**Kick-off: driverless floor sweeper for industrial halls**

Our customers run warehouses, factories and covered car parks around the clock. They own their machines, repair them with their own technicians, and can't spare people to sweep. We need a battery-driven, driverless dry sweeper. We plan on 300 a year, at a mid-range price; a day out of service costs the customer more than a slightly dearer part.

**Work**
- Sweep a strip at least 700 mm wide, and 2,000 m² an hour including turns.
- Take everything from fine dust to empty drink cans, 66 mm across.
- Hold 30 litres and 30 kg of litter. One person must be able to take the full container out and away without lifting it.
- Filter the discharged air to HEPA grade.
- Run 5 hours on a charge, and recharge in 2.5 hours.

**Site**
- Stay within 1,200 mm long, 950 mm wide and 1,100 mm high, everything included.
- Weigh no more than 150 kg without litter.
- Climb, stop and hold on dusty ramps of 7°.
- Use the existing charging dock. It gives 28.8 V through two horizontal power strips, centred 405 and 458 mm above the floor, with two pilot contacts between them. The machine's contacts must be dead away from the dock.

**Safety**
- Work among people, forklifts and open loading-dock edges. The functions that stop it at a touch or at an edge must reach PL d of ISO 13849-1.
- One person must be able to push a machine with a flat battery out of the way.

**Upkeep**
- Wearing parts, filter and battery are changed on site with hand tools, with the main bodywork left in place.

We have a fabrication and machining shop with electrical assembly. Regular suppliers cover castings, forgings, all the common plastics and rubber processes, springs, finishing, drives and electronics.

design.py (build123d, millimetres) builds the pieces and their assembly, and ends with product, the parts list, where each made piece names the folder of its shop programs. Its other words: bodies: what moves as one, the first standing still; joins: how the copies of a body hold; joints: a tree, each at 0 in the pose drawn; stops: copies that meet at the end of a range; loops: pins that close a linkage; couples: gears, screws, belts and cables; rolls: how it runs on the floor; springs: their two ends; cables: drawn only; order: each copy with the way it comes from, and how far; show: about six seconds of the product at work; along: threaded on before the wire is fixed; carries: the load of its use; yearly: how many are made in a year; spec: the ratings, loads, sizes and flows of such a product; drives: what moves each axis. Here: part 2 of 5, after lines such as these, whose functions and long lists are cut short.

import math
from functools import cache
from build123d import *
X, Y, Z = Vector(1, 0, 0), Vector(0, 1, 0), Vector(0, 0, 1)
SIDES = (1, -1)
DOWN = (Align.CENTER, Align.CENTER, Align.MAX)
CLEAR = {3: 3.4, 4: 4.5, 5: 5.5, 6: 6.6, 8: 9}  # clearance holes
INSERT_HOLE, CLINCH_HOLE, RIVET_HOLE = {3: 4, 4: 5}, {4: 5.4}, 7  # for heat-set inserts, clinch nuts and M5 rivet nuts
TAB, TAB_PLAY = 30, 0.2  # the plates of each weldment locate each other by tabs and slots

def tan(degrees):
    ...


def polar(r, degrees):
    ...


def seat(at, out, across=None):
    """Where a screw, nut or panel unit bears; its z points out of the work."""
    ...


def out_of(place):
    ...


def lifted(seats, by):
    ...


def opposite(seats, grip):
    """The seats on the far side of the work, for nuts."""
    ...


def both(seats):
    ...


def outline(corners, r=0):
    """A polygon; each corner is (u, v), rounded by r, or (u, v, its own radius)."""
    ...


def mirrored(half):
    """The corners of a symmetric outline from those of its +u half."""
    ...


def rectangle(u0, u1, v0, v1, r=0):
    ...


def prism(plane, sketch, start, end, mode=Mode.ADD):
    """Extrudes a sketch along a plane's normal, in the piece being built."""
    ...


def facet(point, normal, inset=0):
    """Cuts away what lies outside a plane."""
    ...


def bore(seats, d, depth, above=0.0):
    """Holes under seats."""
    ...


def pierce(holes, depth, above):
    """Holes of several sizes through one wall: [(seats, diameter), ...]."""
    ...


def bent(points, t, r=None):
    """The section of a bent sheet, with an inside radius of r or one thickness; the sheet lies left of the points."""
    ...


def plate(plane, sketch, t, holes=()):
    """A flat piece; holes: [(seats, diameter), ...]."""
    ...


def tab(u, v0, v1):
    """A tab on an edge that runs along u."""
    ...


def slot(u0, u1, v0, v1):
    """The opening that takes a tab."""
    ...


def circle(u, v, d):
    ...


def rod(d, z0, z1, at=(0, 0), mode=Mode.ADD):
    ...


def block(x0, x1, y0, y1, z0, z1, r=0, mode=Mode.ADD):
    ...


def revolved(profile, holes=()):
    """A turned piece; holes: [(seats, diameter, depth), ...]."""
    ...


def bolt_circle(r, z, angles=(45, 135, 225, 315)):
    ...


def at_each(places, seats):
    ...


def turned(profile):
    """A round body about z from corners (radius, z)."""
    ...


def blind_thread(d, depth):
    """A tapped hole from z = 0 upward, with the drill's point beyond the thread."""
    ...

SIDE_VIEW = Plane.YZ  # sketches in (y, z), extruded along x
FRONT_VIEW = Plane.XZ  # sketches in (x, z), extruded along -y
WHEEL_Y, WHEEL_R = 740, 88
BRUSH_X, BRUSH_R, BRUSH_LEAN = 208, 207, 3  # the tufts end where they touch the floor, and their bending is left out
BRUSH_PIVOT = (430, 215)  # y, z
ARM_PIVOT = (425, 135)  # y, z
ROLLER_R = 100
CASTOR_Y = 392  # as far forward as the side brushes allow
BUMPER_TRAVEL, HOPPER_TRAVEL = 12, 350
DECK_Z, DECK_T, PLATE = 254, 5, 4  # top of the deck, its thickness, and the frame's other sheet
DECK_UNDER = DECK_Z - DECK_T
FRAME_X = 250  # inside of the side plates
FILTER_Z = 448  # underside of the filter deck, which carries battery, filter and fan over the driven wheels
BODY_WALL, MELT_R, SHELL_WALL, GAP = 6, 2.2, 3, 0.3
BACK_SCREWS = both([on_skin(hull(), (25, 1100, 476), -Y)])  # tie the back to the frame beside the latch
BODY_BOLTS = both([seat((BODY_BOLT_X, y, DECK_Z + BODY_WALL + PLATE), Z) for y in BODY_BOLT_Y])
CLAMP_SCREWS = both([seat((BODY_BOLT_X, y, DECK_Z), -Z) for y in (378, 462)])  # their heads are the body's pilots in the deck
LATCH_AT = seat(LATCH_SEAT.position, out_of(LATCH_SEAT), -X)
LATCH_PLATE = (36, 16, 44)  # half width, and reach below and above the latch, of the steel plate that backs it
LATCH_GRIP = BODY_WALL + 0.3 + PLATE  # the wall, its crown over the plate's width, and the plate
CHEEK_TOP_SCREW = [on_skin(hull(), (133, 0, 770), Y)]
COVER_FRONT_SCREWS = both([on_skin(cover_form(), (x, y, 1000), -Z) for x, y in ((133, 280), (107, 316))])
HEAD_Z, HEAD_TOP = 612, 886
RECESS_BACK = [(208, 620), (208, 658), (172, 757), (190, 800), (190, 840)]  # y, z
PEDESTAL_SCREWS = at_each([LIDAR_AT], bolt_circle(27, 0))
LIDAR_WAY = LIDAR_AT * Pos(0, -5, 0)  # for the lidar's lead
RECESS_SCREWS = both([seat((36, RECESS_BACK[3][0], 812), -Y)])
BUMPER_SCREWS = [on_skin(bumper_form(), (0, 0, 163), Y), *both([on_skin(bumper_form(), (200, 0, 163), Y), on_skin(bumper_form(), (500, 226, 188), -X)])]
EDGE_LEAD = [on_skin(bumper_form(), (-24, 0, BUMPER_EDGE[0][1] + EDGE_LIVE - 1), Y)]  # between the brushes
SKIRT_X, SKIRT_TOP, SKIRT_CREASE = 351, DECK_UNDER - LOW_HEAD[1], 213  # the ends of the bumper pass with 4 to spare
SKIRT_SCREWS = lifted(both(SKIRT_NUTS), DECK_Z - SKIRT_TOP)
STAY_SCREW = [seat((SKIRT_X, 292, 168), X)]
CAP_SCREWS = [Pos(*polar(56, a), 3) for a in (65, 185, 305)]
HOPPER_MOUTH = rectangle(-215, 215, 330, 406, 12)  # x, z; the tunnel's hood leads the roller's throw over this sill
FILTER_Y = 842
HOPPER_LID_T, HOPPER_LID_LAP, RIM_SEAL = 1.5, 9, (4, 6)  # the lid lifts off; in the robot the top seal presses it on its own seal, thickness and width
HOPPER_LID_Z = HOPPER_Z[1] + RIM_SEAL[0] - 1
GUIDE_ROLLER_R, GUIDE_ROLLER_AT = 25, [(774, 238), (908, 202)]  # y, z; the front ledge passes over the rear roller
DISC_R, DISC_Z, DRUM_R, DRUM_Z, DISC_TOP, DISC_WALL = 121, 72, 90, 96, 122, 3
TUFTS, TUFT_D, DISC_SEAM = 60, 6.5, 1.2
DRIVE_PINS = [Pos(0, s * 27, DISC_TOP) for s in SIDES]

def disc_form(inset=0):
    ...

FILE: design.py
@cache
def disc_outside():
    """A seam runs across the disc, through two of its lugs."""
    with BuildPart() as part:
        add(disc_form())
        with BuildPart(mode=Mode.SUBTRACT):
            block(-DISC_SEAM / 2, DISC_SEAM / 2, -DISC_R - 1, DISC_R + 1, DISC_Z, DISC_TOP - 3)
            add(disc_form(DISC_SEAM / 2), mode=Mode.SUBTRACT)
    return part.part


def make_brush_disc():
    with BuildPart() as part:
        add(disc_outside())
        add(disc_form(DISC_WALL), mode=Mode.SUBTRACT)
        add(turned([(15, DISC_TOP - 1), (15.3, 100), (18, 100), (18.3, DISC_TOP - 1)]))
        add(turned([(0, 100), (15.3, 100), (15.1, DISC_TOP), (0, DISC_TOP)]), mode=Mode.SUBTRACT)
        bore(DRIVE_PINS, 6.4, DISC_WALL)
    return part.part


def make_bristle_ring():
    tufts = []
    for root, tip, shift in ((111, BRUSH_R - 2.5, 0), (103, BRUSH_R - 12, 0.25)):
        start, way = Vector(root, 0, DISC_Z - 4), Vector(tip - root, 0, 2.7 - DISC_Z + 4)
        tuft = extrude(Plane(start, x_dir=Y, z_dir=way) * outline([polar(TUFT_D / 2, a) for a in range(0, 360, 60)]), way.length, mode=Mode.PRIVATE)
        tufts += [Rot(0, 0, (k + shift) * 360 / TUFTS) * tuft for k in range(TUFTS)]
    with BuildPart() as part:
        add(turned([(96, DISC_Z), (96, DISC_Z - 8), (106, DISC_Z - 8), (DISC_R - 1, DISC_Z - 1), (DISC_R - 1, DISC_Z)]))
        add(tufts)
    return part.part


# ---- Roller drive
BELT_PITCH, BELT_W, SMALL_TEETH, LARGE_TEETH, BELT_C = 5, 15, 16, 60, 161.2  # HTD 5M; the centres suit a belt of 104 teeth
ROLLER_Y = ARM_PIVOT[0] + math.sqrt(BELT_C ** 2 - (ARM_PIVOT[1] - ROLLER_R) ** 2)
SHIELD_T, THRUST_T, ARM_PLAY = 2, 3, 0.5  # two thrust washers locate the left arm; the right one has none, and floats 3.5 each way with the weldment's width
ARM_GAP = SHIELD_T + THRUST_T + ARM_PLAY
ARM_X, ARM_T = FRAME_X + PLATE + ARM_GAP, 5
STUB_X, HOUSING_X, PULLEY_X = 210, 231, 274
BEARING = (20, 42, 12)  # 6004
BAR = (340, 370, 163, 175)  # y and z of the cross bar
HOUSING_L, HOUSING_D, HOUSING_FLANGE = 38.5, 56, 5
BELT_SET = 2.5  # the housings shift by this much in the arms, to tension the belt
BOSS_D, BOSS_FLANGE_D, JOURNAL_L = 56, 66, ARM_GAP + ARM_T + ARM_PLAY + THRUST_T
BOSS_L = JOURNAL_L + 4


def on_axle(side, x, y, z):
    return seat((side * x, y, z), X * side, Y)


PIVOTS = [on_axle(s, FRAME_X + PLATE, *ARM_PIVOT) for s in SIDES]
STUBS = [on_axle(s, STUB_X, ROLLER_Y, ROLLER_R) for s in SIDES]
HOUSINGS = lifted(STUBS, HOUSING_X - STUB_X)
BEARINGS = at_each(HOUSINGS, [Pos(0, 0, 0), Pos(0, 0, HOUSING_L - BEARING[2])])
BOSS_HOLES, HOUSING_HOLES = bolt_circle(18, BOSS_L), bolt_circle(35, HOUSING_L)
PIN_CIRCLE, PIN_FIT, STUB_FLANGE = bolt_circle(17, 0, (0, 180)), 5.98, 19
STUB_PINS = opposite(PIN_CIRCLE, 0)
BAR_SCREWS = [on_axle(1, ARM_X + ARM_T, y, (BAR[2] + BAR[3]) / 2) for y in (BAR[0] + 7, BAR[1] - 7)]
BOSS = [(7, 0), (BOSS_D / 2 - 0.5, 0), (BOSS_D / 2, 0.5), (BOSS_D / 2, JOURNAL_L), (BOSS_FLANGE_D / 2, JOURNAL_L), (BOSS_FLANGE_D / 2, BOSS_L), (7, BOSS_L)]
BORE_R, END_FLOAT = BEARING[1] / 2 + 0.012, 0.2  # H7, for bearing 6004; the outer rings slide in, and set in retaining compound free of preload
HOUSING = [(21.5, 0), (HOUSING_D / 2 - 1, 0), (HOUSING_D / 2, 1), (HOUSING_D / 2, HOUSING_L - HOUSING_FLANGE), (42.5, HOUSING_L - HOUSING_FLANGE), (42.5, HOUSING_L),
           (21.5, HOUSING_L), (BORE_R, HOUSING_L - 0.5), (BORE_R, HOUSING_L - 12 - END_FLOAT), (18.5, HOUSING_L - 12 - END_FLOAT), (18.5, 12), (BORE_R, 12), (BORE_R, 0.5)]
CLIP_Z, STUB_END, STUB_FLAT = HOUSING_X - STUB_X + HOUSING_L, PULLEY_X - STUB_X, 6.5
CLIP_GROOVE = (9.5, CLIP_Z, CLIP_Z + 1.3)  # DIN 471, 20 x 1.2
SEAT_R = BEARING[0] / 2 + 0.004  # k5, for bearing 6004
STUB = [(23, 0), (24, 1), (24, STUB_FLANGE), (13, STUB_FLANGE), (13, HOUSING_X - STUB_X), (SEAT_R, HOUSING_X - STUB_X), (SEAT_R, STUB_END - 0.5), (9.5, STUB_END)]
SPACER_L = HOUSING_L - 2 * BEARING[2]
SPACER = [(10.125, 0), (12.5, 0), (12.5, SPACER_L), (10.125, SPACER_L)]  # between the inner rings
IDLER_STUB = [(CLEAR[8] / 2, 0), *STUB, (CLEAR[8] / 2, STUB_END)]
DRIVE_STUB = [(0, 0), *STUB, (7.49, STUB_END), (7.49, STUB_END + 27.5), (7, STUB_END + 28), (0, STUB_END + 28)]


def make_pivot_boss():
    return revolved(BOSS, [(BOSS_HOLES, CLEAR[5], BOSS_L)])


def make_bearing_housing():
    return revolved(HOUSING, [(HOUSING_HOLES, CLEAR[5] + BELT_SET, HOUSING_FLANGE)])


def make_bearing_spacer():
    return revolved(SPACER)


def stub(profile, flat=False):
    r, z0, z1 = CLIP_GROOVE
    with BuildPart() as part:
        add(revolved(profile, [(STUB_PINS, PIN_FIT, STUB_FLANGE)]))
        add(turned([(r, z0), (11, z0), (11, z1), (r, z1)]), mode=Mode.SUBTRACT)
        if flat:
            block(STUB_FLAT, 9, -8, 8, STUB_END + 1, STUB_END + 13, mode=Mode.SUBTRACT)
    return part.part


def make_drive_stub():
    return stub(DRIVE_STUB, flat=True)


def make_idler_stub():
    return stub(IDLER_STUB)


def make_circlip():
    r = CLIP_GROOVE[0]
    with BuildPart() as part:
        rod(2 * r + 4.2, 0, 1.2, (0, 0.5))
        block(-5.8, 5.8, -r - 3.2, -6, 0, 1.2, 1)
        rod(2 * r, 0, 1.2, mode=Mode.SUBTRACT)
        block(-1.8, 1.8, -r - 5, 0, 0, 1.2, mode=Mode.SUBTRACT)
        bore([Pos(s * 3.8, -r - 1.3, 1.2) for s in SIDES], 2, 1.2)
    return part.part


def make_roller_arm():
    (y, z), (y0, y1, z0, z1) = ARM_PIVOT, BAR
    shape = outline([(y0 - 4, z0 - 6, 6), (y - 25, z - 42, 40), (ROLLER_Y - 50, ROLLER_R - 39, 40), (ROLLER_Y + 46, ROLLER_R - 39, 30), (ROLLER_Y + 46, ROLLER_R + 44, 40), (y + 5, z + 42, 60), (y0 - 4, z1 + 6, 6)])
    return plate(SIDE_VIEW.offset(ARM_X), shape, ARM_T, [(PIVOTS[:1], BOSS_D + 0.3), (HOUSINGS[:1], HOUSING_D + BELT_SET), (ARM_TAPS, 5), (BAR_SCREWS, CLEAR[6])])


# A shield swings with each arm and shuts the housing's slot in the side plate, from a new brush to a worn one; a foam ring, adhesive on both faces, ties it to the arm and keeps it on the plate
SHIELD_X, SHIELD_RING = FRAME_X + PLATE + 0.1, (72, 5)
SHIELD = [(-192, 4, 25), (-192, 76, 30), (-42, 54, 12), (-36, 105, 34), (34, 105, 36), (45, 20, 100), (35, -61, 34), (-44, -61, 30), (-44, -22, 8)]  # y, z from the roller's axis
THRUST_WASHERS = [PIVOTS[0] * Pos(0, 0, z) for z in (SHIELD_T + ARM_PLAY / 2, JOURNAL_L - THRUST_T)]
SHIELD_RINGS = [on_axle(s, ARM_X - SHIELD_RING[1], ROLLER_Y, ROLLER_R) for s in SIDES]


def make_slot_shield():
    shape = outline([(ROLLER_Y + y, ROLLER_R + z, r) for y, z, r in SHIELD])
    return plate(SIDE_VIEW.offset(SHIELD_X), shape, SHIELD_T, [(PIVOTS[:1], BOSS_D + 0.5), (HOUSINGS[:1], HOUSING_D + BELT_SET)])


def make_shield_ring():
    d, t = SHIELD_RING
    return plate(Plane.XY, rectangle(-d / 2, d / 2, -d / 2, d / 2, d / 2 - 2) - circle(0, 0, HOUSING_D), t)


def make_thrust_washer():
    return plate(Plane.XY, circle(0, 0, BOSS_FLANGE_D) - circle(0, 0, BOSS_D + 0.5), THRUST_T)


BELT_GUARD_AT = seat((ARM_X + ARM_T, *ARM_PIVOT), X, (0, ROLLER_Y - ARM_PIVOT[0], ROLLER_R - ARM_PIVOT[1]))
GUARD_WALL, GUARD_HIGH, GUARD_RADII = 2.5, 42, (37, 54.5)
GUARD_SCREWS = [Pos(u, 0, 3) for u in (50, 98)]
ARM_TAPS = at_each(HOUSINGS[:1], HOUSING_HOLES) + at_each([BELT_GUARD_AT], GUARD_SCREWS)
BAR_TAPS, BAR_THREAD = lifted(both(BAR_SCREWS), -ARM_T), 13


def make_cross_bar():
    with BuildPart() as part:
        block(-ARM_X, ARM_X, *BAR)
        add([s * blind_thread(6, BAR_THREAD) for s in opposite(BAR_TAPS, 0)], mode=Mode.SUBTRACT)
    return part.part


ROLLER_AT = on_axle(1, 0, ROLLER_Y, ROLLER_R)
ROLLER_TAP = [seat((0, 0, -STUB_X), -Z)]
CORE_R, CORE_X, SHELL_R, SHELL_X = 31, 229, 40, 240
SHELLS = [Rot(0, 0, turn) for turn in (0, 180)]  # the wear parts; they come out through the hatch ahead of the hopper, and bearings and belt stay
SHELL_SCREWS = [seat((0, SHELL_R - 1.5, z), Y) for z in (-160, 0, 160)]
CORE_TAPS = lifted(at_each(SHELLS, SHELL_SCREWS), CORE_R - SHELL_R + 1.5)


def make_roller():
    end = [(0, STUB_X), (24.15, STUB_X), (24.15, CORE_X), (CORE_R, CORE_X)]
    with BuildPart() as part:
        add(turned([*end, *[(r, -z) for r, z in end[::-1]]]))
        pierce([(at_each([Pos(0, 0, STUB_X), Rot(180, 0, 0) * Pos(0, 0, STUB_X)], PIN_CIRCLE), 6.3), (ROLLER_TAP, 8)], 20, 0)
        bore(CORE_TAPS, 5, 12)
    return part.part


def make_roller_shell():
    # each row of tufts is one comb
    root, tip = SHELL_R - 1, ROLLER_R - 0.2
    tufts = [c for x in range(4 - SHELL_X, SHELL_X - 20, 20) for c in ((x + 3, root), (x + 1, tip), (x + 19, tip), (x + 17, root))]
    with BuildPart() as part:
        add(turned([(CORE_R, -SHELL_X), (SHELL_R, -SHELL_X), (SHELL_R, SHELL_X), (CORE_R, SHELL_X)]))
        facet((0, 0.25, 0), -Y)
        row = extrude(Plane.ZX.offset(-4) * outline([(2 - SHELL_X, root - 3), (2 - SHELL_X, root), *tufts, (SHELL_X - 2, root), (SHELL_X - 2, root - 3)]), 8, dir=Y, mode=Mode.PRIVATE)
        add([Rot(0, 0, 22.5 + 45 * k) * Rot(180 * k, 0, 0) * row for k in range(4)])
        bore(SHELL_SCREWS, CLEAR[5], 10)
        bore(SHELL_SCREWS, 11, 0, 3)
    return part.part


def pulley(teeth, bore_d, hub_d, screw):
    """HTD 5M pulley for a belt of 15: hub, flanges and teeth."""
    r = teeth * BELT_PITCH / (2 * math.pi) - 0.57
    step = 360 / teeth
    rim = [polar(radius, (k + share) * step) for k in range(teeth) for radius, share in ((r - 2.16, -0.2), (r - 2.16, 0.2), (r, 0.35), (r, 0.65))]
    with BuildPart() as part:
        rod(hub_d, 0, 8)
        rod(2 * r + 4, 8, 9.5)
        prism(Plane.XY, outline(rim), 9.5, 26.5)
        rod(2 * r + 4, 26.5, 28)
        rod(bore_d, 0, 28, mode=Mode.SUBTRACT)
        bore([seat((hub_d / 2, 0, 4), X)], screw, hub_d / 2)
    return part.part


def belt_loop(r1, r2):
    """The outline round two circles on the pulleys' centres."""
    a = math.asin((r2 - r1) / BELT_C)
    top1, top2 = Vector(-math.sin(a), math.cos(a)) * r1, Vector(BELT_C, 0) + Vector(-math.sin(a), math.cos(a)) * r2
    with BuildSketch() as sketch:
        with BuildLine():
            Line(top1, top2)
            ThreePointArc(top2, (BELT_C + r2, 0), (top2.X, -top2.Y))
            Line((top2.X, -top2.Y), (top1.X, -top1.Y))
            ThreePointArc((top1.X, -top1.Y), (-r1, 0), top1)
        make_face()
    return sketch.sketch


def make_belt():
    r1, r2 = (n * BELT_PITCH / (2 * math.pi) for n in (SMALL_TEETH, LARGE_TEETH))
    with BuildPart() as part:  # the teeth are left out
        prism(Plane.XY, belt_loop(r1 + 1.2, r2 + 1.2) - belt_loop(r1 - 0.57, r2 - 0.57), -BELT_W / 2, BELT_W / 2)
    return part.part


def guard_form(inset=0):
    with BuildPart() as part:
        loft([Pos(0, 0, z) * belt_loop(*(r - inset + (GUARD_HIGH - z) * tan(1) for r in GUARD_RADII)) for z in (0, GUARD_HIGH - inset)], ruled=True)
        fillet(part.edges().group_by(Axis.Z)[-1], 4 - inset)
        add([s * Pos(0, 0, -3 * bool(inset)) * Solid.make_cone(5.3 + inset, 6.1 + inset, GUARD_HIGH) for s in GUARD_SCREWS], mode=Mode.SUBTRACT)
    return part.part


def make_belt_guard():
    with BuildPart() as part:
        add(guard_form())
        add(guard_form(GUARD_WALL), mode=Mode.SUBTRACT)
        prism(Plane.XY, belt_loop(*(r + 2 for r in GUARD_RADII)) - belt_loop(20, 20), 0, 3.5, Mode.SUBTRACT)
        bore(GUARD_SCREWS, CLEAR[5], 3)
    return part.part


def motor_case(d, length, boss_d, shaft_d, taps):
    """A round motor under its mounting face z = 0, with a centring boss and M5 holes."""
    return revolved([(0, -length), (d / 2 - 4, -length), (d / 2, -length + 4), (d / 2, -length + 22), (d / 2 - 1.5, -length + 22), (d / 2 - 1.5, -42), (d / 2, -42), (d / 2, 0),
                     (boss_d / 2, 0), (boss_d / 2, 3), (shaft_d / 2 + 0.03, 3), (shaft_d / 2 + 0.03, -30), (0, -30)], [(taps, 5, 10)])


def motor_shaft(profile, flat, z0):
    with BuildPart() as part:
        add(turned(profile))
        block(flat, 9, -9, 9, z0, 60, mode=Mode.SUBTRACT)
    return part.part


ROLLER_MOTOR_AT = PIVOTS[0] * Pos(0, 0, -PLATE)
ROLLER_MOTOR_TAPS = bolt_circle(18, 0)
SMALL_PULLEY_AT, LARGE_PULLEY_AT = on_axle(1, PULLEY_X, *ARM_PIVOT), on_axle(1, PULLEY_X, ROLLER_Y, ROLLER_R)
BELT_AT = BELT_GUARD_AT * Pos(0, 0, PULLEY_X + 18 - ARM_X - ARM_T)

# ---- Brush rocker, in its own frame about the pivot
ROCKER_AT = Pos(0, *BRUSH_PIVOT) * Rot(BRUSH_LEAN, 0, 0)
ROCKER_X, ROCKER_Z, BRUSH_Y, BRUSH_DROP = 244.8, -43, -234, 192
BRUSHES = [ROCKER_AT * Pos(s * BRUSH_X, BRUSH_Y, -BRUSH_DROP) for s in SIDES]
GEAR_MOTORS = [ROCKER_AT * Pos(s * BRUSH_X, BRUSH_Y, ROCKER_Z + PLATE) * Rot(180, 0, 0) for s in SIDES]
GEAR_MOTOR_TAPS = bolt_circle(20, 0)
ROCKER_PINS = [on_axle(s, ROCKER_X, *BRUSH_PIVOT) for s in SIDES]
ROCKER_BUSHES = opposite(ROCKER_PINS, ROCKER_X - FRAME_X - PLATE)
ROCKER_BUSH = [(5.1, 0), (6.7, 0), (7.045, 0.5), (7.045, PLATE), (11, PLATE), (11, 8.4), (5.1, 8.4)]  # leaves 0.8 of side play each way
HUB_TOP, HUB_BORE, HUB_THREAD = 144, (12.02, 24), 19.5
BRUSH_HUB = [(4, 100.5), (14, 100.5), (15, 101.5), (15, DISC_TOP), (35, DISC_TOP), (35, DISC_TOP + 6), (14, DISC_TOP + 6), (14, HUB_TOP), (HUB_BORE[0] / 2, HUB_TOP),
             (HUB_BORE[0] / 2, HUB_TOP - HUB_BORE[1]), (4, HUB_TOP - HUB_BORE[1])]
HUB_SET_SCREW = [seat((14, 0, 136), X)]
ROCKER_STOPS, ROCKER_STOP_HIGH = both([seat((ROCKER_X - PLATE / 2, 314, DECK_UNDER), -Z)]), 19  # a rocker that is thrown up meets these before its discs meet the bumper


def make_rocker():
    here = ROCKER_AT.inverse()
    with BuildPart() as part:
        prism(FRONT_VIEW, bent([(-ROCKER_X, 20), (-ROCKER_X, ROCKER_Z), (ROCKER_X, ROCKER_Z), (ROCKER_X, 20)], PLATE), -20, 272)
        prism(SIDE_VIEW, outline([(-272, -50), (-155, -50), (-155, -18, 6), (-20, -16, 20), (16, -16, 15), (16, 16, 15), (-20, 16, 40), (-272, -12, 6)]), -260, 260, Mode.INTERSECT)
        prism(Plane.XY, outline(mirrored([(175, -280), (175, -272), (150, -232, 10)])), -50, 0, Mode.SUBTRACT)
        bore([here * s for s in GEAR_MOTORS], 28.2, 1, PLATE + 1)
        bore([here * s for s in at_each(GEAR_MOTORS, GEAR_MOTOR_TAPS)], CLEAR[5], 1, PLATE + 1)
        bore([here * s for s in ROCKER_PINS], 8.2, PLATE)
    return part.part


def make_rocker_rib():
    return plate(FRONT_VIEW.offset(160), outline(mirrored([(230, ROCKER_Z), (230, ROCKER_Z - 6), (80, ROCKER_Z - 22)])), PLATE)


def make_rocker_bush():
    return revolved(ROCKER_BUSH)


def make_brush_hub():
    return revolved(BRUSH_HUB, [(lifted(DRIVE_PINS, 6), PIN_FIT, 6), (HUB_SET_SCREW, 5, 9.5)])


# ---- Lift actuators and their lugs
MAST_X, MAST_Y, MAST_WALL, MAST_TOP = 30, (258, 298), 2, HEAD_TOP - SHELL_WALL - PLATE
LUG_HIGH, LUG_GAP = 22, 21
FLOAT = 24  # the lower pins lie at the ends of slots: the brushes hang on them by their weight, and ride up over a bump or a ramp
LUG_FEET = [Location((0, MAST_Y[0], 405), (90, 0, 0)), Location((0, MAST_Y[1], 378), (-90, 0, 0)),
            ROCKER_AT * Pos(0, -205, ROCKER_Z + PLATE), Pos(0, (BAR[0] + BAR[1]) / 2, BAR[3])]  # two on the mast, one on the rocker, one on the cross bar
LUGS = at_each(LUG_FEET, [Pos(LUG_GAP / 2, 0, 0), Pos(-LUG_GAP / 2 - PLATE, 0, 0)])
EYES = [(foot * Pos(0, 0, LUG_HIGH + up)).position for foot, up in zip(LUG_FEET, (0, 0, FLOAT, 0))]
ACTUATORS = [Plane(EYES[k], x_dir=(EYES[k + 2] - EYES[k]).cross(X) * -way, z_dir=EYES[k + 2] - EYES[k]).location for k, way in ((0, 1), (1, -1))]
REACH = [(EYES[k + 2] - EYES[k]).length for k in (0, 1)]
EYE_SHOULDER = 30  # the nut seats on the shoulder, and leaves the lugs free
EYE_BOLTS = [seat(eye + X * (LUG_GAP / 2 + PLATE - EYE_SHOULDER), X) for eye in EYES]


def lug_outline(high):
    return outline([(-13, 0), (13, 0), (13, high + 12, 12), (-13, high + 12, 12)])


def make_lug():
    return plate(SIDE_VIEW, lug_outline(LUG_HIGH), PLATE, [([seat((0, 0, LUG_HIGH), X)], 6.2)])


def make_slotted_lug():
    with BuildSketch() as shape:
        add(lug_outline(LUG_HIGH + FLOAT))
        with Locations((0, LUG_HIGH + FLOAT / 2)):
            SlotCenterToCenter(FLOAT, 6.2, rotation=90, mode=Mode.SUBTRACT)
    return plate(SIDE_VIEW, shape.sketch, PLATE)


def make_actuator_case():
    with BuildPart() as part:
        block(-10, 10, -10, 10, -10, 18)
        block(-58, 18, -21, 21, 18, 46, 15)
        rod(33, 46, 132)
        rod(38, 46, 102, (-38, 0))
        rod(20.1, 30, 132, mode=Mode.SUBTRACT)
        bore([seat((0, 10, 0), Y)], 6.2, 20)
    return part.part


def make_actuator_rod():
    with BuildPart() as part:
        rod(20, -120, 10)
        bore([seat((0, 10, 0), Y)], 6.2, 20)
    return part.part


# ---- Wheels and castor
WHEEL_X, TYRE = 288, (4, 52)  # the motor's mounting face, and the tyre's faces from it
CARRIERS = [on_axle(s, FRAME_X + PLATE, WHEEL_Y, WHEEL_R) for s in SIDES]
CARRIER_L = WHEEL_X - FRAME_X - PLATE
WHEELS = lifted(CARRIERS, CARRIER_L)
CAPS = lifted(WHEELS, TYRE[1])
CARRIER = [(15.05, -3), (17.5, -3), (18, -2.5), (18, 0), (34, 0), (34, CARRIER_L), (15.5, CARRIER_L), (15.05, CARRIER_L - 0.5)]
CARRIER_HOLES, STATOR_TAPS = bolt_circle(25, CARRIER_L), opposite(bolt_circle(25, 0), 0)
CARRIER_WAY = [seat((-34, 0, 10), -X)]  # for the motor's lead
ROTOR_TAPS = lifted(CAP_SCREWS, TYRE[1] - 3)
BRAKE_LEVER_L, BRAKE_RELEASE = 150, -15
CASTOR_HIGH, CASTOR_D, CASTOR_TRAIL, CASTOR_BRACKET_T = 125, 100, 26, 6
CASTOR_AT = Pos(0, CASTOR_Y, CASTOR_HIGH)
CASTOR_BOLTS = [seat((x, y, -3), -Z) for x in (-40, 40) for y in (-30, 30)]
TIP_ROLLERS = [on_axle(s, FRAME_X + PLATE, 440, GUIDE_ROLLER_R + 15) for s in SIDES]  # off the floor; they catch the robot when a front corner is pressed down
GUIDE_ROLLERS = [*opposite([on_axle(s, FRAME_X, y, z) for y, z in GUIDE_ROLLER_AT for s in SIDES], 0), *TIP_ROLLERS]
ROLLER_PIN = (10, 20, 8, 13)  # shoulder and thread, each with its length
GUIDE_ROLLER = [(5.1, 0.2), (GUIDE_ROLLER_R - 2, 0.2), (GUIDE_ROLLER_R, 2), (GUIDE_ROLLER_R, 26.5), (GUIDE_ROLLER_R - 1, 27.5), (9, 27.5), (9, 19.8), (5.1, 19.8)]


def make_guide_roller():
    return revolved(GUIDE_ROLLER)


def make_wheel_carrier():
    return revolved(CARRIER, [(CARRIER_HOLES, CLEAR[6], CARRIER_L), (CARRIER_WAY, 12, 24)])


def make_hub_stator():
    return revolved([(0, -3), (15, -3), (15, 0), (34, 0), (34, 15), (58, 15), (58, 38), (10, 38), (10, 48), (0, 48)], [(STATOR_TAPS, 6, 14)])


def make_hub_rotor():
    return revolved([(34.05, 5), (69, 5), (69, TYRE[1]), (0, TYRE[1]), (0, 48.1), (10.05, 48.1), (10.05, 42), (62, 42), (62, 14.9), (34.05, 14.9)], [(ROTOR_TAPS, 3, 8)])


def make_brake_lever():
    """It trails behind the wheel; pressed down, it lifts the brake's springs and stays there, with or without power."""
    with BuildPart() as part:
        rod(84, 0.5, 3.5)
        prism(FRONT_VIEW, bent([(36, 0.5), (46, 0.5), (62, -14), (BRAKE_LEVER_L, -14)], 3), -7, 7)
        block(BRAKE_LEVER_L - 24, BRAKE_LEVER_L, -7, 7, -24, -6, 3)
        rod(68.1, 0.5, 3.5, mode=Mode.SUBTRACT)
    return part.part


def make_tyre():
    return revolved([(69, TYRE[0]), (WHEEL_R, TYRE[0], 7), (WHEEL_R, TYRE[1], 7), (69, TYRE[1])])


def make_castor_plate():
    with BuildPart() as part:
        block(-50, 50, -42.5, 42.5, -3, 0, 8)
        rod(58, -8, -3)
        rod(12, -16, -8)
        rod(18, -19, -16)
        bore(CASTOR_BOLTS, CLEAR[8], 3)
    return part.part


def make_castor_fork():
    axle = CASTOR_D / 2 - CASTOR_HIGH
    with BuildPart() as part:
        prism(FRONT_VIEW, bent([(22.5, axle - 14), (22.5, -13), (-22.5, -13), (-22.5, axle - 14)], 2.5), -60, 32)
        prism(SIDE_VIEW, outline([(-32, -10), (-32, -22), (CASTOR_TRAIL - 10, axle - 13, 8), (CASTOR_TRAIL + 16, axle - 13, 10), (32, -10)]), -30, 30, Mode.INTERSECT)
        rod(64, -15.9, -8.05)
        rod(12.1, -20, 0, mode=Mode.SUBTRACT)
        prism(SIDE_VIEW, circle(CASTOR_TRAIL, axle, 10), -28, 28)
    return part.part


def make_castor_wheel():
    return revolved([(5.05, -19.8), (11, -19.8), (11, -15), (CASTOR_D / 2, -15, 5), (CASTOR_D / 2, 15, 5), (11, 15), (11, 19.8), (5.05, 19.8)])


# ---- Track sensors
# Four look at the floor outside the wheels' tracks: two 500 ahead of the axle and 150 out, under the skirts' front edges, and two 350 behind it.
# With the floor sensor in the column, an edge at any angle is seen 860 before a wheel; from 1.4 m/s the robot reacts in 60 and stops in 550 more, on dust in 780
TRACK_BRACKET_T, TRACK_BEND, TRACK_LEG, TRACK_FOOT, TRACK_WIDE = 2, 57, 40, 30, 24
TRACK_AIMS = [(402, 216, 38), (894, 122, -60)]  # y and z of the bend on the side plate, and degrees forward of plumb
TRACK_BRACKETS = [seat((s * (FRAME_X + PLATE), y, z), X * s, (0, *polar(1, 90 - aim))) for y, z, aim in TRACK_AIMS for s in SIDES]
TRACK_SCREWS = [Pos(u, 0, TRACK_BRACKET_T) for u in (-10, -22)]
TRACK_EYE = [Rot(0, -TRACK_BEND, 0) * Pos(TRACK_LEG - 12, 0, TRACK_BRACKET_T)]


def make_track_bracket():
    with BuildPart() as part:
        prism(FRONT_VIEW, bent([(-TRACK_FOOT, 0), (0, 0), polar(TRACK_LEG, TRACK_BEND)], TRACK_BRACKET_T), -TRACK_WIDE / 2, TRACK_WIDE / 2)
        pierce([(TRACK_SCREWS, CLEAR[4]), (TRACK_EYE, 12.3)], TRACK_BRACKET_T, 0)
    return part.part


# ---- Bumper beam and its guides
BEAM_Z, BEAM_T, BEAM_Y, NOSE_Y = 203, 4, 70, 147
GUIDES = [seat((x, BEAM_Y, z), Y, X) for x, z in ((-125, 190), (-45, 160), (45, 160), (125, 190))]  # as low as the brushes allow: 35 over the contact edge, on a land of 88
BUMPER_SWITCHES = [seat((x, BEAM_Y + BUMPER_TRAVEL + 1, 182), Y) for x in (-85, 85)]  # they trip at 5 of the travel, and are set by their threads
DROP_SENSOR = [seat((0, 95, BEAM_Z), -Z)]  # looks down between the brushes
GUIDE_L, SPRING_L = 100, NOSE_Y - BEAM_Y - 6
GUIDE_SLOT = mirrored([(3.5, -4.2), (6, -2), (6, 2), (3.5, 4.2)])  # the slot lets the bumper yaw when a corner is hit
GUIDE_BUSH = [(4, BUMPER_TRAVEL), (7.6, BUMPER_TRAVEL), (8, BUMPER_TRAVEL + 0.5), (8, SPRING_L), (20, SPRING_L), (20, SPRING_L + 6), (7.97, SPRING_L + 6), (7.97, GUIDE_L - 0.5), (7.6, GUIDE_L), (4, GUIDE_L)]
BUSH_SCREW = [seat((15, 0, SPRING_L), -Z)]
SPRING = dict(wire=1.6, outer=21, active_coils=8, free_length=SPRING_L + 14, fitted_length=SPRING_L)
TAB_W, GUARD_TABS = 30, (-85, 85)
GUARD_WAY = seat((EDGE_LEAD[0].position.X, BEAM_Y, EDGE_LEAD[0].position.Z), Y)  # for the lead of the contact edge


def make_bumper_beam():
    edge, tabs = [], []
    for s in sorted(BUMPER_SCREWS, key=lambda s: s.position.X):
        n = out_of(s)
        level = Vector(n.X, n.Y, 0).normalized()
        face = s.position - n * (SHELL_WALL + 0.4)
        view = Plane((face.X, face.Y, 0), x_dir=level, z_dir=level.cross(Z))
        lean = lambda z: (face.Z - z) * n.Z
        tabs.append((view, [(lean(face.Z - 10), face.Z - 10), (lean(BEAM_Z + BEAM_T), BEAM_Z + BEAM_T), (-16, BEAM_Z + BEAM_T)]))
        edge += [tuple(view.from_local_coords((-12, 0, w)))[:2] for w in (TAB_W / 2, -TAB_W / 2)]
    edge.insert(2, (-280, 78, 90))
    edge.insert(-2, (280, 78, 90))
    inner = [(300, 250), (266, 175, 40), (250, 120, 20)]
    with BuildPart() as part:
        prism(Plane.XY, outline([*edge, *mirrored(inner)]), BEAM_Z, BEAM_Z + BEAM_T)
        for view, points in tabs:
            prism(view, bent(points, BEAM_T), -TAB_W / 2, TAB_W / 2)
        for x in GUARD_TABS:
            prism(Plane.XY, slot(x - TAB / 2, x + TAB / 2, BEAM_Y - BEAM_T, BEAM_Y), BEAM_Z, BEAM_Z + BEAM_T, Mode.SUBTRACT)
        bore(BUMPER_SCREWS, 4, 9)
        bore(DROP_SENSOR, 10.3, BEAM_T)
    return part.part


def make_front_guard():
    """Hangs between the brushes, carries the guide rods, and is the web of the beam."""
    shape = outline(mirrored([(86, 112, 3), (106, 134, 3), (106, 160, 10), (140, 178, 10), (190, 196, 3), (190, BEAM_Z)])) + [tab(x, BEAM_Z, BEAM_Z + BEAM_T) for x in GUARD_TABS]
    return plate(FRONT_VIEW.offset(-BEAM_Y), shape, BEAM_T, [(GUIDES, 6.1), ([GUARD_WAY], SMALL_GROMMET_D)])


def make_guide_bush():
    with BuildPart() as part:
        add(revolved(GUIDE_BUSH, [(BUSH_SCREW, CLEAR[4], 6)]))
        prism(Plane.XY, outline(GUIDE_SLOT), BUMPER_TRAVEL, GUIDE_L, Mode.SUBTRACT)
    return part.part


def coil(spring):
    r, wire, length = spring["outer"] / 2, spring["wire"], spring["fitted_length"]
    return revolved([(r - wire, 0), (r, 0), (r, length), (r - wire, length)])


def make_bumper_spring():
    return coil(SPRING)


# ---- Welded frame
SHEET = 4
TUNNEL_Y, TUNNEL_FOOT, BULKHEAD_Y, BULKHEAD_FOOT, FRAME_FOOT, FRAME_END = 462, 168, 689, 36, 28, 928
DECK_FRONT, DECK_END, FILTER_TOP = 280, 539.5, FILTER_Z + SHEET
RIB_X, CASTOR_LEG_X = MAST_X - MAST_WALL, 76
SIDE_TABS, RIB_TAB, CASTOR_TAB, FILTER_TABS = (360, 480), 440, 420, (578, 820)  # y of the tabs that stand up into the two decks
TUNNEL_TABS, BULKHEAD_TABS = (212,), (60, 300)  # z of those that go into the side plates
TUNNEL_HOOD_T, TUNNEL_HOOD_SLOPE, TUNNEL_HOOD_Z = 2, 47, (TUNNEL_FOOT, 406)
# The front flap hangs on a gate that rises between tunnel wall and hood. For a can or bottle, gate and roller lift; the robot rolls over it, shuts the gate, and lowers the roller on it
GATE_Y, GATE_T, GATE_Z, GATE_LIFT, GATE_TONGUE = TUNNEL_Y + SHEET + 2, 3, (80, 178), 68, (30, 300)  # the tongue's half width and top
GATE_BACK, WIPER_T = GATE_Y + GATE_T, 3
TUNNEL_HOOD_Y = GATE_BACK + WIPER_T - 0.3  # the front of the hood's lip
SLIDE_AT = Pos(0, GATE_BACK, DECK_Z)
SLIDE_SCREWS = [Pos(s * 32, 39, 4) for s in SIDES]
CARRIAGE_TAPS = [seat((x * 18, 0, z), -Y) for x in SIDES for z in (18, 38)]
TONGUE_SCREWS = lifted(at_each([SLIDE_AT], CARRIAGE_TAPS), GATE_T)
# With the top cover off and its clamp undone, the battery slides forward from under its strap and the fan, and lifts out through the body's top
BATTERY = (185, 603, 763, 208)  # half width, front, back, height
BATTERY_PLAY, BATTERY_SLIDE, BATTERY_POSTS = 0.5, 112, (135, 645)  # x, z of the terminals
BATTERY_STOP = Pos(0, BATTERY[2] + BATTERY_PLAY + PLATE, 0)
BATTERY_SCREWS = both([seat((40, BATTERY[1] - 22, FILTER_TOP + SHEET), Z)])
PANEL_Y, PANEL_X, PANEL_TOP = 482, 208, 628  # the filter deck's front is bent up, and carries computer and drivers clear of the battery's way
PANEL_AT = seat((0, PANEL_Y, 544), -Y, X)
STRAP_T, STRAP_Y, PAD_T, PAD_ROOM = 3, (BATTERY[1] + BATTERY[2]) / 2, 4, 3.5
STRAP_SCREWS = both([seat((BATTERY[0] + 23, STRAP_Y, FILTER_TOP + STRAP_T), Z)])
BRACKET_SCREWS = both([seat((60, 175, DECK_Z + SHEET), Z)])
ISOLATOR_AT = Pos(176, 375, DECK_Z)
ISOLATOR_SCREWS = [Pos(0, y, 3) for y in (-38, 38)]
SOCKET_AT = Pos(184, 440, DECK_Z)  # for a hand charger, behind the side door
SOCKET_SCREWS = [Pos(x, 0, 3) for x in (-21, 21)]
HUB_WAY = (495, 228)  # y, z where the wheels' leads pass the side plates
GROMMETS, GROMMET_D = [*[Pos(s * x, y, DECK_Z) for x, y in ((110, 335), (85, 215), (180, HUB_WAY[0])) for s in SIDES], seat((0, NOSE_Y, 218), -Y)], 30
SIDE_GROMMETS, SMALL_GROMMET_D = [on_axle(s, FRAME_X + PLATE, *HUB_WAY) for s in SIDES], 18
DECK_WAYS = [rectangle(-20, 20, 202, 250, 8), rectangle(-22, 22, 310, 412, 8), rectangle(-GATE_TONGUE[0] - 3, GATE_TONGUE[0] + 3, GATE_Y - 2, GATE_BACK + 2, 2)]  # for the actuators and the gate
SIDE_FLAP_Y, FLAP_T, STRIP_T, SIDE_STRIP_T, FRONT_FLAP_Z, REAR_FLAP_Z = (474.5, 683.5), 3, 2, 3, GATE_Z[0] + 8, 48

SIDE_FLAP_SCREWS = [seat((FRAME_X - FLAP_T - SIDE_STRIP_T, y, 35), -X) for y in (484, 520, 630, 672)]
FLAP_SCREW_X = (-210, -70, 70, 210)
FRONT_FLAP_SCREWS = [seat((x, GATE_BACK + FLAP_T + STRIP_T, FRONT_FLAP_Z), Y) for x in FLAP_SCREW_X]
REAR_FLAP_SCREWS = [seat((x, BULKHEAD_Y - FLAP_T - STRIP_T, REAR_FLAP_Z), -Y) for x in FLAP_SCREW_X]
HATCH, HATCH_T = (SHELL_X + 3, 76, 236), 2  # half width, sill and top of the way to the roller
HATCH_SCREWS = both([seat((150, BULKHEAD_Y + SHEET + HATCH_T, z), Y) for z in (HATCH[1] - 10, HATCH[2] + 10)])
HOPPER_STOPS = both([seat((150, BULKHEAD_Y + SHEET, 306), Y)])
HOPPER_SWITCH = [seat((0, 932, HOPPER_LID_Z + HOPPER_LID_T + 5.5), Z)]  # its head stands 15 clear of the deck's steel
FILTER, FILTER_FLANGE = (170, 52, 150), (12, 8)  # half width, half depth, height; the flange's width and thickness
FILTER_OPENING = rectangle(-FILTER[0] - 2, FILTER[0] + 2, FILTER_Y - FILTER[1] - 2, FILTER_Y + FILTER[1] + 2, 6)  # locates the filter
HOUSING_WALL, FOOT_GAP, FOOT_SEAL_T = 4, 4, 6  # the filter housing stands on four spacers, and squeezes its seal by a third
FOOT_Z = FILTER_TOP + FOOT_GAP
FILTER_SCREWS = both([seat((192, y, FOOT_Z + HOUSING_WALL), Z) for y in (800, 852)])
FILTER_KNOBS = both([seat((FILTER[0] + FILTER_FLANGE[0] + 8, FILTER_Y, FILTER_Z - FILTER_FLANGE[1] - SHEET), -Z)])  # close to the flange, so that the clamp stays flat
UNITS = {"Computer": (PANEL_AT, 190, 150, 55, 14),  # place, width, depth, height, fins
         "Traction driver": (PANEL_AT * Pos(-160, 0, 0) * Rot(0, 0, 90), 130, 92, 40, 10), "Brush driver": (PANEL_AT * Pos(160, 0, 0) * Rot(0, 0, 90), 130, 92, 40, 10),
         "Converter": (Pos(-62, 405, DECK_Z) * Rot(0, 0, 90), 60, 70, 28, 4), "Safety controller": (Pos(-154, 403, DECK_Z), 70, 90, 45, 0), "Speaker": (Pos(-170, 318, DECK_Z), 44, 70, 34, 0),
         "Contactor": (Pos(62, 412, DECK_Z), 26, 70, 52, 0), "Charge relay": (Pos(124, 412, DECK_Z), 26, 70, 52, 0)}
FUSES = [Pos(s * 224, 590, FILTER_TOP) for s in SIDES]  # the main fuse, and the block for the branches
FUSE_SCREWS = [Pos(0, y, 3) for y in (-38, 38)]


def ears(w, d):
    return [Pos(x * (w / 2 + 7), y * (d / 2 - 10), 3) for x in SIDES for y in SIDES]


UNIT_SCREWS = [*[s for at, w, d, *_ in UNITS.values() for s in at_each([at], ears(w, d))], *at_each(FUSES, FUSE_SCREWS)]
DECK_HOLES = [(BODY_BOLTS + BRACKET_SCREWS + ROCKER_STOPS, 5),
              (at_each([ISOLATOR_AT], ISOLATOR_SCREWS) + at_each([SOCKET_AT], SOCKET_SCREWS) + at_each([SLIDE_AT], SLIDE_SCREWS) + at_each(GUIDES, BUSH_SCREW) + [s for s in UNIT_SCREWS if s.position.Z < FILTER_Z], 4),
              (SKIRT_SCREWS, CLEAR[5]), (opposite(CLAMP_SCREWS, 0), 7.5), (GROMMETS, GROMMET_D), (lifted(GUIDES, SPRING_L + 12), 16), (lifted(BUMPER_SWITCHES, SPRING_L), 12)]
SUNK_HEAD = 11.2  # ISO 10642 M5


def make_deck():
    wing = FRAME_X + PLATE + TAB_PLAY
    tabs = [*[(FRAME_X, PLATE, y) for y in SIDE_TABS], (RIB_X, PLATE, RIB_TAB), (CASTOR_LEG_X, -CASTOR_BRACKET_T, CASTOR_TAB)]
    with BuildPart() as part:
        prism(SIDE_VIEW, bent([(NOSE_Y + 14, DECK_Z), (NOSE_Y, DECK_Z), (NOSE_Y, 140)], DECK_T), -160, 160)
        prism(FRONT_VIEW, outline(mirrored([(66, 140, 6), (104, 172, 6), (160, 172, 6), (160, 260)])), -200, -100, Mode.INTERSECT)
        prism(Plane.XY, outline(mirrored([(160, NOSE_Y + 12), (160, DECK_FRONT, 10), (268, DECK_FRONT, 4), (268, 300, 4), (296, 306, 6), (296, 604, 6), (wing, 612), (wing, DECK_END)])), DECK_UNDER, DECK_Z)
        socket = rectangle(-MAST_X - TAB_PLAY, MAST_X + TAB_PLAY, MAST_Y[0], MAST_Y[1] + 2 * TAB_PLAY, 2 * MAST_WALL)
        for way in (*DECK_WAYS, socket, *[slot(s * x, s * (x + t), y - TAB / 2, y + TAB / 2) for x, t, y in tabs for s in SIDES]):
            prism(Plane.XY, way, DECK_UNDER, DECK_Z, Mode.SUBTRACT)
        pierce(DECK_HOLES, 16, 1)
        with Locations(*SKIRT_SCREWS):
            Cone(CLEAR[5] / 2, SUNK_HEAD / 2, (SUNK_HEAD - CLEAR[5]) / 2, align=DOWN, mode=Mode.SUBTRACT)
    return part.part


def make_deck_rib():
    """Two of them carry the mast's foot, from the nose to the tunnel."""
    shape = outline([(NOSE_Y + 12, DECK_UNDER), (NOSE_Y + 12, DECK_UNDER - 16), (MAST_Y[0], DECK_UNDER - 28), (TUNNEL_Y, DECK_UNDER - 28), (TUNNEL_Y, DECK_UNDER)])
    return plate(SIDE_VIEW.offset(RIB_X), shape + tab(RIB_TAB, DECK_UNDER, DECK_Z), PLATE)


def make_battery_stop():
    return plate(FRONT_VIEW, outline(mirrored([(60, FILTER_TOP), (60, FILTER_TOP + 20, 5)])) + tab(0, FILTER_Z, FILTER_TOP), PLATE)


def grommet(d, t):
    inside, r, lip, edge = 0.4 * d, d / 2, 0.6 * d, min(1.5, d / 12)
    return revolved([(inside, 2, edge), (lip, 2, edge), (lip, 0), (r, 0), (r, -t), (lip, -t), (lip, -t - 2, edge), (inside, -t - 2, edge)])


SIDE_DIP = (618, 750, 420)  # y and z where the side plates and the filter deck give way to the body's pockets


def make_side_plate():
    y0, y1, z = SIDE_DIP
    with BuildSketch() as shape:
        add(outline([(306, DECK_UNDER), (306, 226, 6), (380, 196, 20), (380, 84, 20), (424, FRAME_FOOT, 10), (FRAME_END - 60, FRAME_FOOT, 20), (FRAME_END, 44, 10), (FRAME_END, 300, 20),
                     (892, FILTER_Z), (y1, FILTER_Z), (y1 - 10, z, 6), (y0 + 10, z, 6), (y0, FILTER_Z), (DECK_END + 0.5, FILTER_Z), (DECK_END + 0.5, DECK_UNDER)]))
        add([*[tab(y, DECK_UNDER, DECK_Z) for y in SIDE_TABS], *[tab(y, FILTER_Z, FILTER_TOP) for y in FILTER_TABS]])
        add([slot(y, y + SHEET, z - TAB / 2, z + TAB / 2) for y, heights in ((TUNNEL_Y, TUNNEL_TABS), (BULKHEAD_Y, BULKHEAD_TABS)) for z in heights], mode=Mode.SUBTRACT)
        with Locations((ROLLER_Y, ROLLER_R + 10)):
            SlotCenterToCenter(70, HOUSING_D + 8, rotation=81, mode=Mode.SUBTRACT)
    return plate(SIDE_VIEW.offset(FRAME_X), shape.sketch, PLATE, [(ROCKER_PINS[:1], 14), (SIDE_FLAP_SCREWS + at_each(TRACK_BRACKETS[::2], TRACK_SCREWS), 4), (PIVOTS[:1], 22.2), (at_each(PIVOTS[:1], BOSS_HOLES), CLEAR[5]),
                                                                  (CARRIERS[:1], 36.2), (at_each(CARRIERS[:1], CARRIER_HOLES), CLEAR[6]), (GUIDE_ROLLERS[::2], 8.1), (SIDE_GROMMETS[:1], SMALL_GROMMET_D)])


def cross_wall(foot, top, tabs):
    return rectangle(-FRAME_X, FRAME_X, foot, top) + [rectangle(-FRAME_X - PLATE, FRAME_X + PLATE, z - TAB / 2, z + TAB / 2) for z in tabs]


def make_tunnel_wall():
    return plate(FRONT_VIEW.offset(-TUNNEL_Y - SHEET), cross_wall(TUNNEL_FOOT, DECK_UNDER, TUNNEL_TABS), SHEET)


def make_tunnel_hood():
    """It turns the throw rearward and up to the hopper's mouth."""
    y, (z0, z1) = TUNNEL_HOOD_Y + TUNNEL_HOOD_T, TUNNEL_HOOD_Z
    knee = z1 - (BULKHEAD_Y - y) * tan(TUNNEL_HOOD_SLOPE)
    with BuildPart() as part:
        prism(SIDE_VIEW, bent([(y, z0), (y, knee), (BULKHEAD_Y, z1)], TUNNEL_HOOD_T), -FRAME_X, FRAME_X)
    return part.part


def make_bulkhead():
    x, z0, z1 = HATCH
    shape = cross_wall(BULKHEAD_FOOT, FILTER_Z, BULKHEAD_TABS) - HOPPER_MOUTH - rectangle(-x, x, z0, z1, 8)
    return plate(FRONT_VIEW.offset(-BULKHEAD_Y - SHEET), shape, SHEET, [(REAR_FLAP_SCREWS + HOPPER_STOPS, 4), (HATCH_SCREWS, 5)])


def make_roller_hatch():
    x, z0, z1 = HATCH
    return plate(FRONT_VIEW.offset(-BULKHEAD_Y - SHEET - HATCH_T), rectangle(-x - 3, x + 3, z0 - 20, z1 + 20, 6), HATCH_T, [(HATCH_SCREWS, CLEAR[5])])


def face_line(place, under):
    """In side view, a point and the direction of the face that lies so far under a seat."""
    p, n = place.position - out_of(place) * under, out_of(place)
    return Vector(p.Y, p.Z), Vector(n.Z, -n.Y).normalized()


def make_filter_deck():
    x, (y0, y1, _), back = FRAME_X + PLATE, SIDE_DIP, 948
    p, way = face_line(LATCH_AT, LATCH_GRIP)
    ear = [(back, FILTER_Z), tuple(p + way * ((FILTER_Z - p.Y) / way.Y))[:2], tuple(p - way * LATCH_PLATE[2])[:2]]
    slots = [slot(s * FRAME_X, s * (x + 1), y - TAB / 2, y + TAB / 2) for y in FILTER_TABS for s in SIDES]
    slots += [slot(-TAB / 2, TAB / 2, BATTERY_STOP.position.Y - PLATE, BATTERY_STOP.position.Y), *[rectangle(s * 20, s * 150, 502, 568, 8) for s in SIDES]]
    root, middle = PANEL_Y + SHEET, PANEL_AT.position.Z
    with BuildPart() as part:
        prism(Plane.XY, outline(mirrored([(PANEL_X, root + 10), (PANEL_X, DECK_END, 6), (x, DECK_END), (x, y0), (FRAME_X, y0 + 10), (FRAME_X, y1 - 10), (x, y1), (x, 892), (225, 915, 20), (60, back)])), FILTER_Z, FILTER_TOP)
        prism(SIDE_VIEW, bent([(root + 14, FILTER_TOP), (root, FILTER_TOP), (root, PANEL_TOP)], SHEET), -PANEL_X, PANEL_X)
        for u0, u1 in ((-186, -134), (-88, 88), (134, 186)):
            prism(FRONT_VIEW, rectangle(u0, u1, middle - 58, middle + 58, 8), -root, -PANEL_Y, Mode.SUBTRACT)
        for screw in BACK_SCREWS:
            prism(SIDE_VIEW, bent(ear, SHEET), screw.position.X - 11, screw.position.X + 11)
        for way in (FILTER_OPENING, *slots):
            prism(Plane.XY, way, FILTER_Z, FILTER_TOP, Mode.SUBTRACT)
        pierce([(STRAP_SCREWS + BATTERY_SCREWS + FILTER_SCREWS + FILTER_KNOBS + BACK_SCREWS, 5), ([s for s in UNIT_SCREWS if s.position.Z > FILTER_Z], 4)], 18, 1)
        bore(lifted(HOPPER_SWITCH, 22), 12, 10)
    return part.part


def make_castor_bracket():
    x = CASTOR_LEG_X
    with BuildPart() as part:
        prism(FRONT_VIEW, bent([(-x, DECK_Z), (-x, CASTOR_HIGH), (x, CASTOR_HIGH), (x, DECK_Z)], CASTOR_BRACKET_T), -TUNNEL_Y + 10, -CASTOR_Y + 10)
        prism(SIDE_VIEW, rectangle(CASTOR_Y - 10, TUNNEL_Y, CASTOR_HIGH, DECK_UNDER) + tab(CASTOR_TAB, DECK_UNDER, DECK_Z), -x, x, Mode.INTERSECT)
        block(-56, 56, CASTOR_Y - 45, CASTOR_Y + 10, CASTOR_HIGH, CASTOR_HIGH + CASTOR_BRACKET_T, 8)
        bore(at_each([CASTOR_AT], CASTOR_BOLTS), CLEAR[8], 10)
    return part.part


MAST_VENT = [seat((MAST_X, sum(MAST_Y) / 2, DECK_Z + 40), X)]


def make_mast():
    """Its foot goes through the deck and stands on the ribs; a fixture holds its cap and bridge while it is welded."""
    with BuildPart() as part:
        block(-MAST_X, MAST_X, *MAST_Y, DECK_UNDER, MAST_TOP, 2 * MAST_WALL)
        block(MAST_WALL - MAST_X, MAST_X - MAST_WALL, MAST_Y[0] + MAST_WALL, MAST_Y[1] - MAST_WALL, DECK_UNDER, MAST_TOP, MAST_WALL, Mode.SUBTRACT)
        bore(MAST_VENT, 8, MAST_WALL)
    return part.part


def make_mast_cap():
    y, z = RECESS_BACK[3][0] + 2.5, MAST_TOP + PLATE
    with BuildPart() as part:
        prism(SIDE_VIEW, bent([(MAST_Y[1], z), (y, z), (y, 802)], PLATE), -46, 46)
        bore(PEDESTAL_SCREWS, 4, 10)
        bore([LIDAR_WAY], SMALL_GROMMET_D, 10)
        bore(RECESS_SCREWS, 4, 10)
    return part.part


BRIDGE_T, BRIDGE_X = 2, (118, 143)
BRIDGE_CLINCHES = opposite(COVER_FRONT_SCREWS, SHELL_WALL + GAP + BRIDGE_T) + opposite(both(CHEEK_TOP_SCREW), SHELL_WALL + GAP + BRIDGE_T)


def make_bridge():
    """Carries the upper screws of the cheeks and the front screws of the cover."""
    (p, a), (q, b) = (face_line(s, SHELL_WALL + GAP) for s in (COVER_FRONT_SCREWS[0], CHEEK_TOP_SCREW[0]))
    corner = p + a * ((q - p).cross(b).Z / a.cross(b).Z)
    top = Plane((0, corner.X, corner.Y), x_dir=X, z_dir=(0, -a.Y, a.X))
    notch = (MAST_Y[1] - corner.X) / a.X
    with BuildPart() as part:
        prism(top, outline(mirrored([(MAST_X, notch), (MAST_X, 12), (BRIDGE_X[1], 12), (BRIDGE_X[1], 38, 3), (113, 74, 6)])), -BRIDGE_T, 0)
        for x0, x1 in (BRIDGE_X, (-BRIDGE_X[1], -BRIDGE_X[0])):
            prism(SIDE_VIEW, bent([tuple(v)[:2] for v in (corner + a * 14, corner, q - b * 10)], BRIDGE_T), x0, x1)
        bore(BRIDGE_CLINCHES, CLINCH_HOLE[4], BRIDGE_T + 1, 1)
    return part.part


STAY_AT = Pos(0, STAY_SCREW[0].position.Y, 0)
STAY_HOLE = [STAY_AT.inverse() * STAY_SCREW[0]]


def make_skirt_stay():
    x = SKIRT_X - SHELL_WALL
    with BuildPart() as part:
        prism(FRONT_VIEW, bent([(x, 158), (x, 192), (264, DECK_UNDER), (242, DECK_UNDER)], SHEET), -11, 11)
        bore(STAY_HOLE, 4, 8)
    return part.part


# ---- Tunnel skirts and hopper seals
def make_side_flap():
    """The fan draws its air in under this edge."""
    return plate(SIDE_VIEW.offset(FRAME_X - FLAP_T), rectangle(*SIDE_FLAP_Y, 5, 42, 2), FLAP_T, [(SIDE_FLAP_SCREWS, CLEAR[4])])


def make_side_strip():
    return plate(SIDE_VIEW.offset(FRAME_X - FLAP_T - SIDE_STRIP_T), rectangle(*SIDE_FLAP_Y, FRAME_FOOT, 42, 2), SIDE_STRIP_T, [(SIDE_FLAP_SCREWS, CLEAR[4])])


def cross_strip(low, t):
    return plate(Plane.XY, rectangle(2 - FRAME_X, FRAME_X - 2, low, 8, 2), t, [([Pos(x, 0, t) for x in FLAP_SCREW_X], CLEAR[4])])


FRONT_FLAP_AT, REAR_FLAP_AT = seat((0, GATE_BACK, FRONT_FLAP_Z), Y, -X), seat((0, BULKHEAD_Y, REAR_FLAP_Z), -Y, X)


FLAP_SLITS, SLIT_W = range(-186, 187, 62), 3


def make_front_flap():
    """Slit into tongues; caps and chips to 18 high push them aside short of the bristles."""
    x, low = FRAME_X - 2, 4 - FRONT_FLAP_Z
    slits = [c for u in FLAP_SLITS for c in ((u - SLIT_W / 2, low), (u - SLIT_W / 2, -24), (u + SLIT_W / 2, -24), (u + SLIT_W / 2, low))]
    return plate(Plane.XY, outline([(x, low), (x, 8), (-x, 8), (-x, low), *slits], 1), FLAP_T, [([Pos(u, 0, FLAP_T) for u in FLAP_SCREW_X], CLEAR[4])])


def make_gate():
    """It hangs on the slide's carriage, above the deck and out of the dirt, and touches only its wiper."""
    (z0, z1), (x, top) = GATE_Z, GATE_TONGUE
    shape = outline(mirrored([(FRAME_X - 3, z0, 2), (FRAME_X - 3, z1, 2), (x, z1, 6), (x, top, 4)]))
    return plate(FRONT_VIEW.offset(-GATE_BACK), shape, GATE_T, [(FRONT_FLAP_SCREWS, 4), (TONGUE_SCREWS, CLEAR[4])])


def make_gate_wiper():
    return plate(FRONT_VIEW.offset(-TUNNEL_HOOD_Y), rectangle(2 - FRAME_X, FRAME_X - 2, TUNNEL_FOOT, TUNNEL_FOOT + 8, 1), WIPER_T)


def make_gate_slide():
    with BuildPart() as part:
        block(-40, 40, 14, 50, 0, 4, 4)
        block(-20, 20, 14, 44, 4, 130, 3)
        block(-7.5, 7.5, 7, 14, 4, 130)
        rod(28, 130, 176, (0, 29))
        bore(SLIDE_SCREWS, CLEAR[4], 4)
    return part.part


def make_gate_carriage():
    with BuildPart() as part:
        block(-26, 26, 0, 13.9, 10, 46)
        block(-7.55, 7.55, 6.95, 14, 10, 46, mode=Mode.SUBTRACT)
        bore(CARRIAGE_TAPS, 4, 9)
    return part.part


def make_rear_flap():
    return cross_strip(4 - REAR_FLAP_Z, FLAP_T)


def make_cross_strip():
    return cross_strip(-8, STRIP_T)


SEAL_T = 12  # soft foam; the hopper squeezes the seal at its mouth by 4 and the one on its lid by 3.5, and each takes some 70 N
SWITCH_L = 80
LATCH_RAMP, LATCH_TURN = 9, 120


def make_mouth_seal():
    return plate(FRONT_VIEW.offset(-BULKHEAD_Y - SHEET - SEAL_T), rectangle(-227, 227, 318, 418, 24) - HOPPER_MOUTH, SEAL_T)
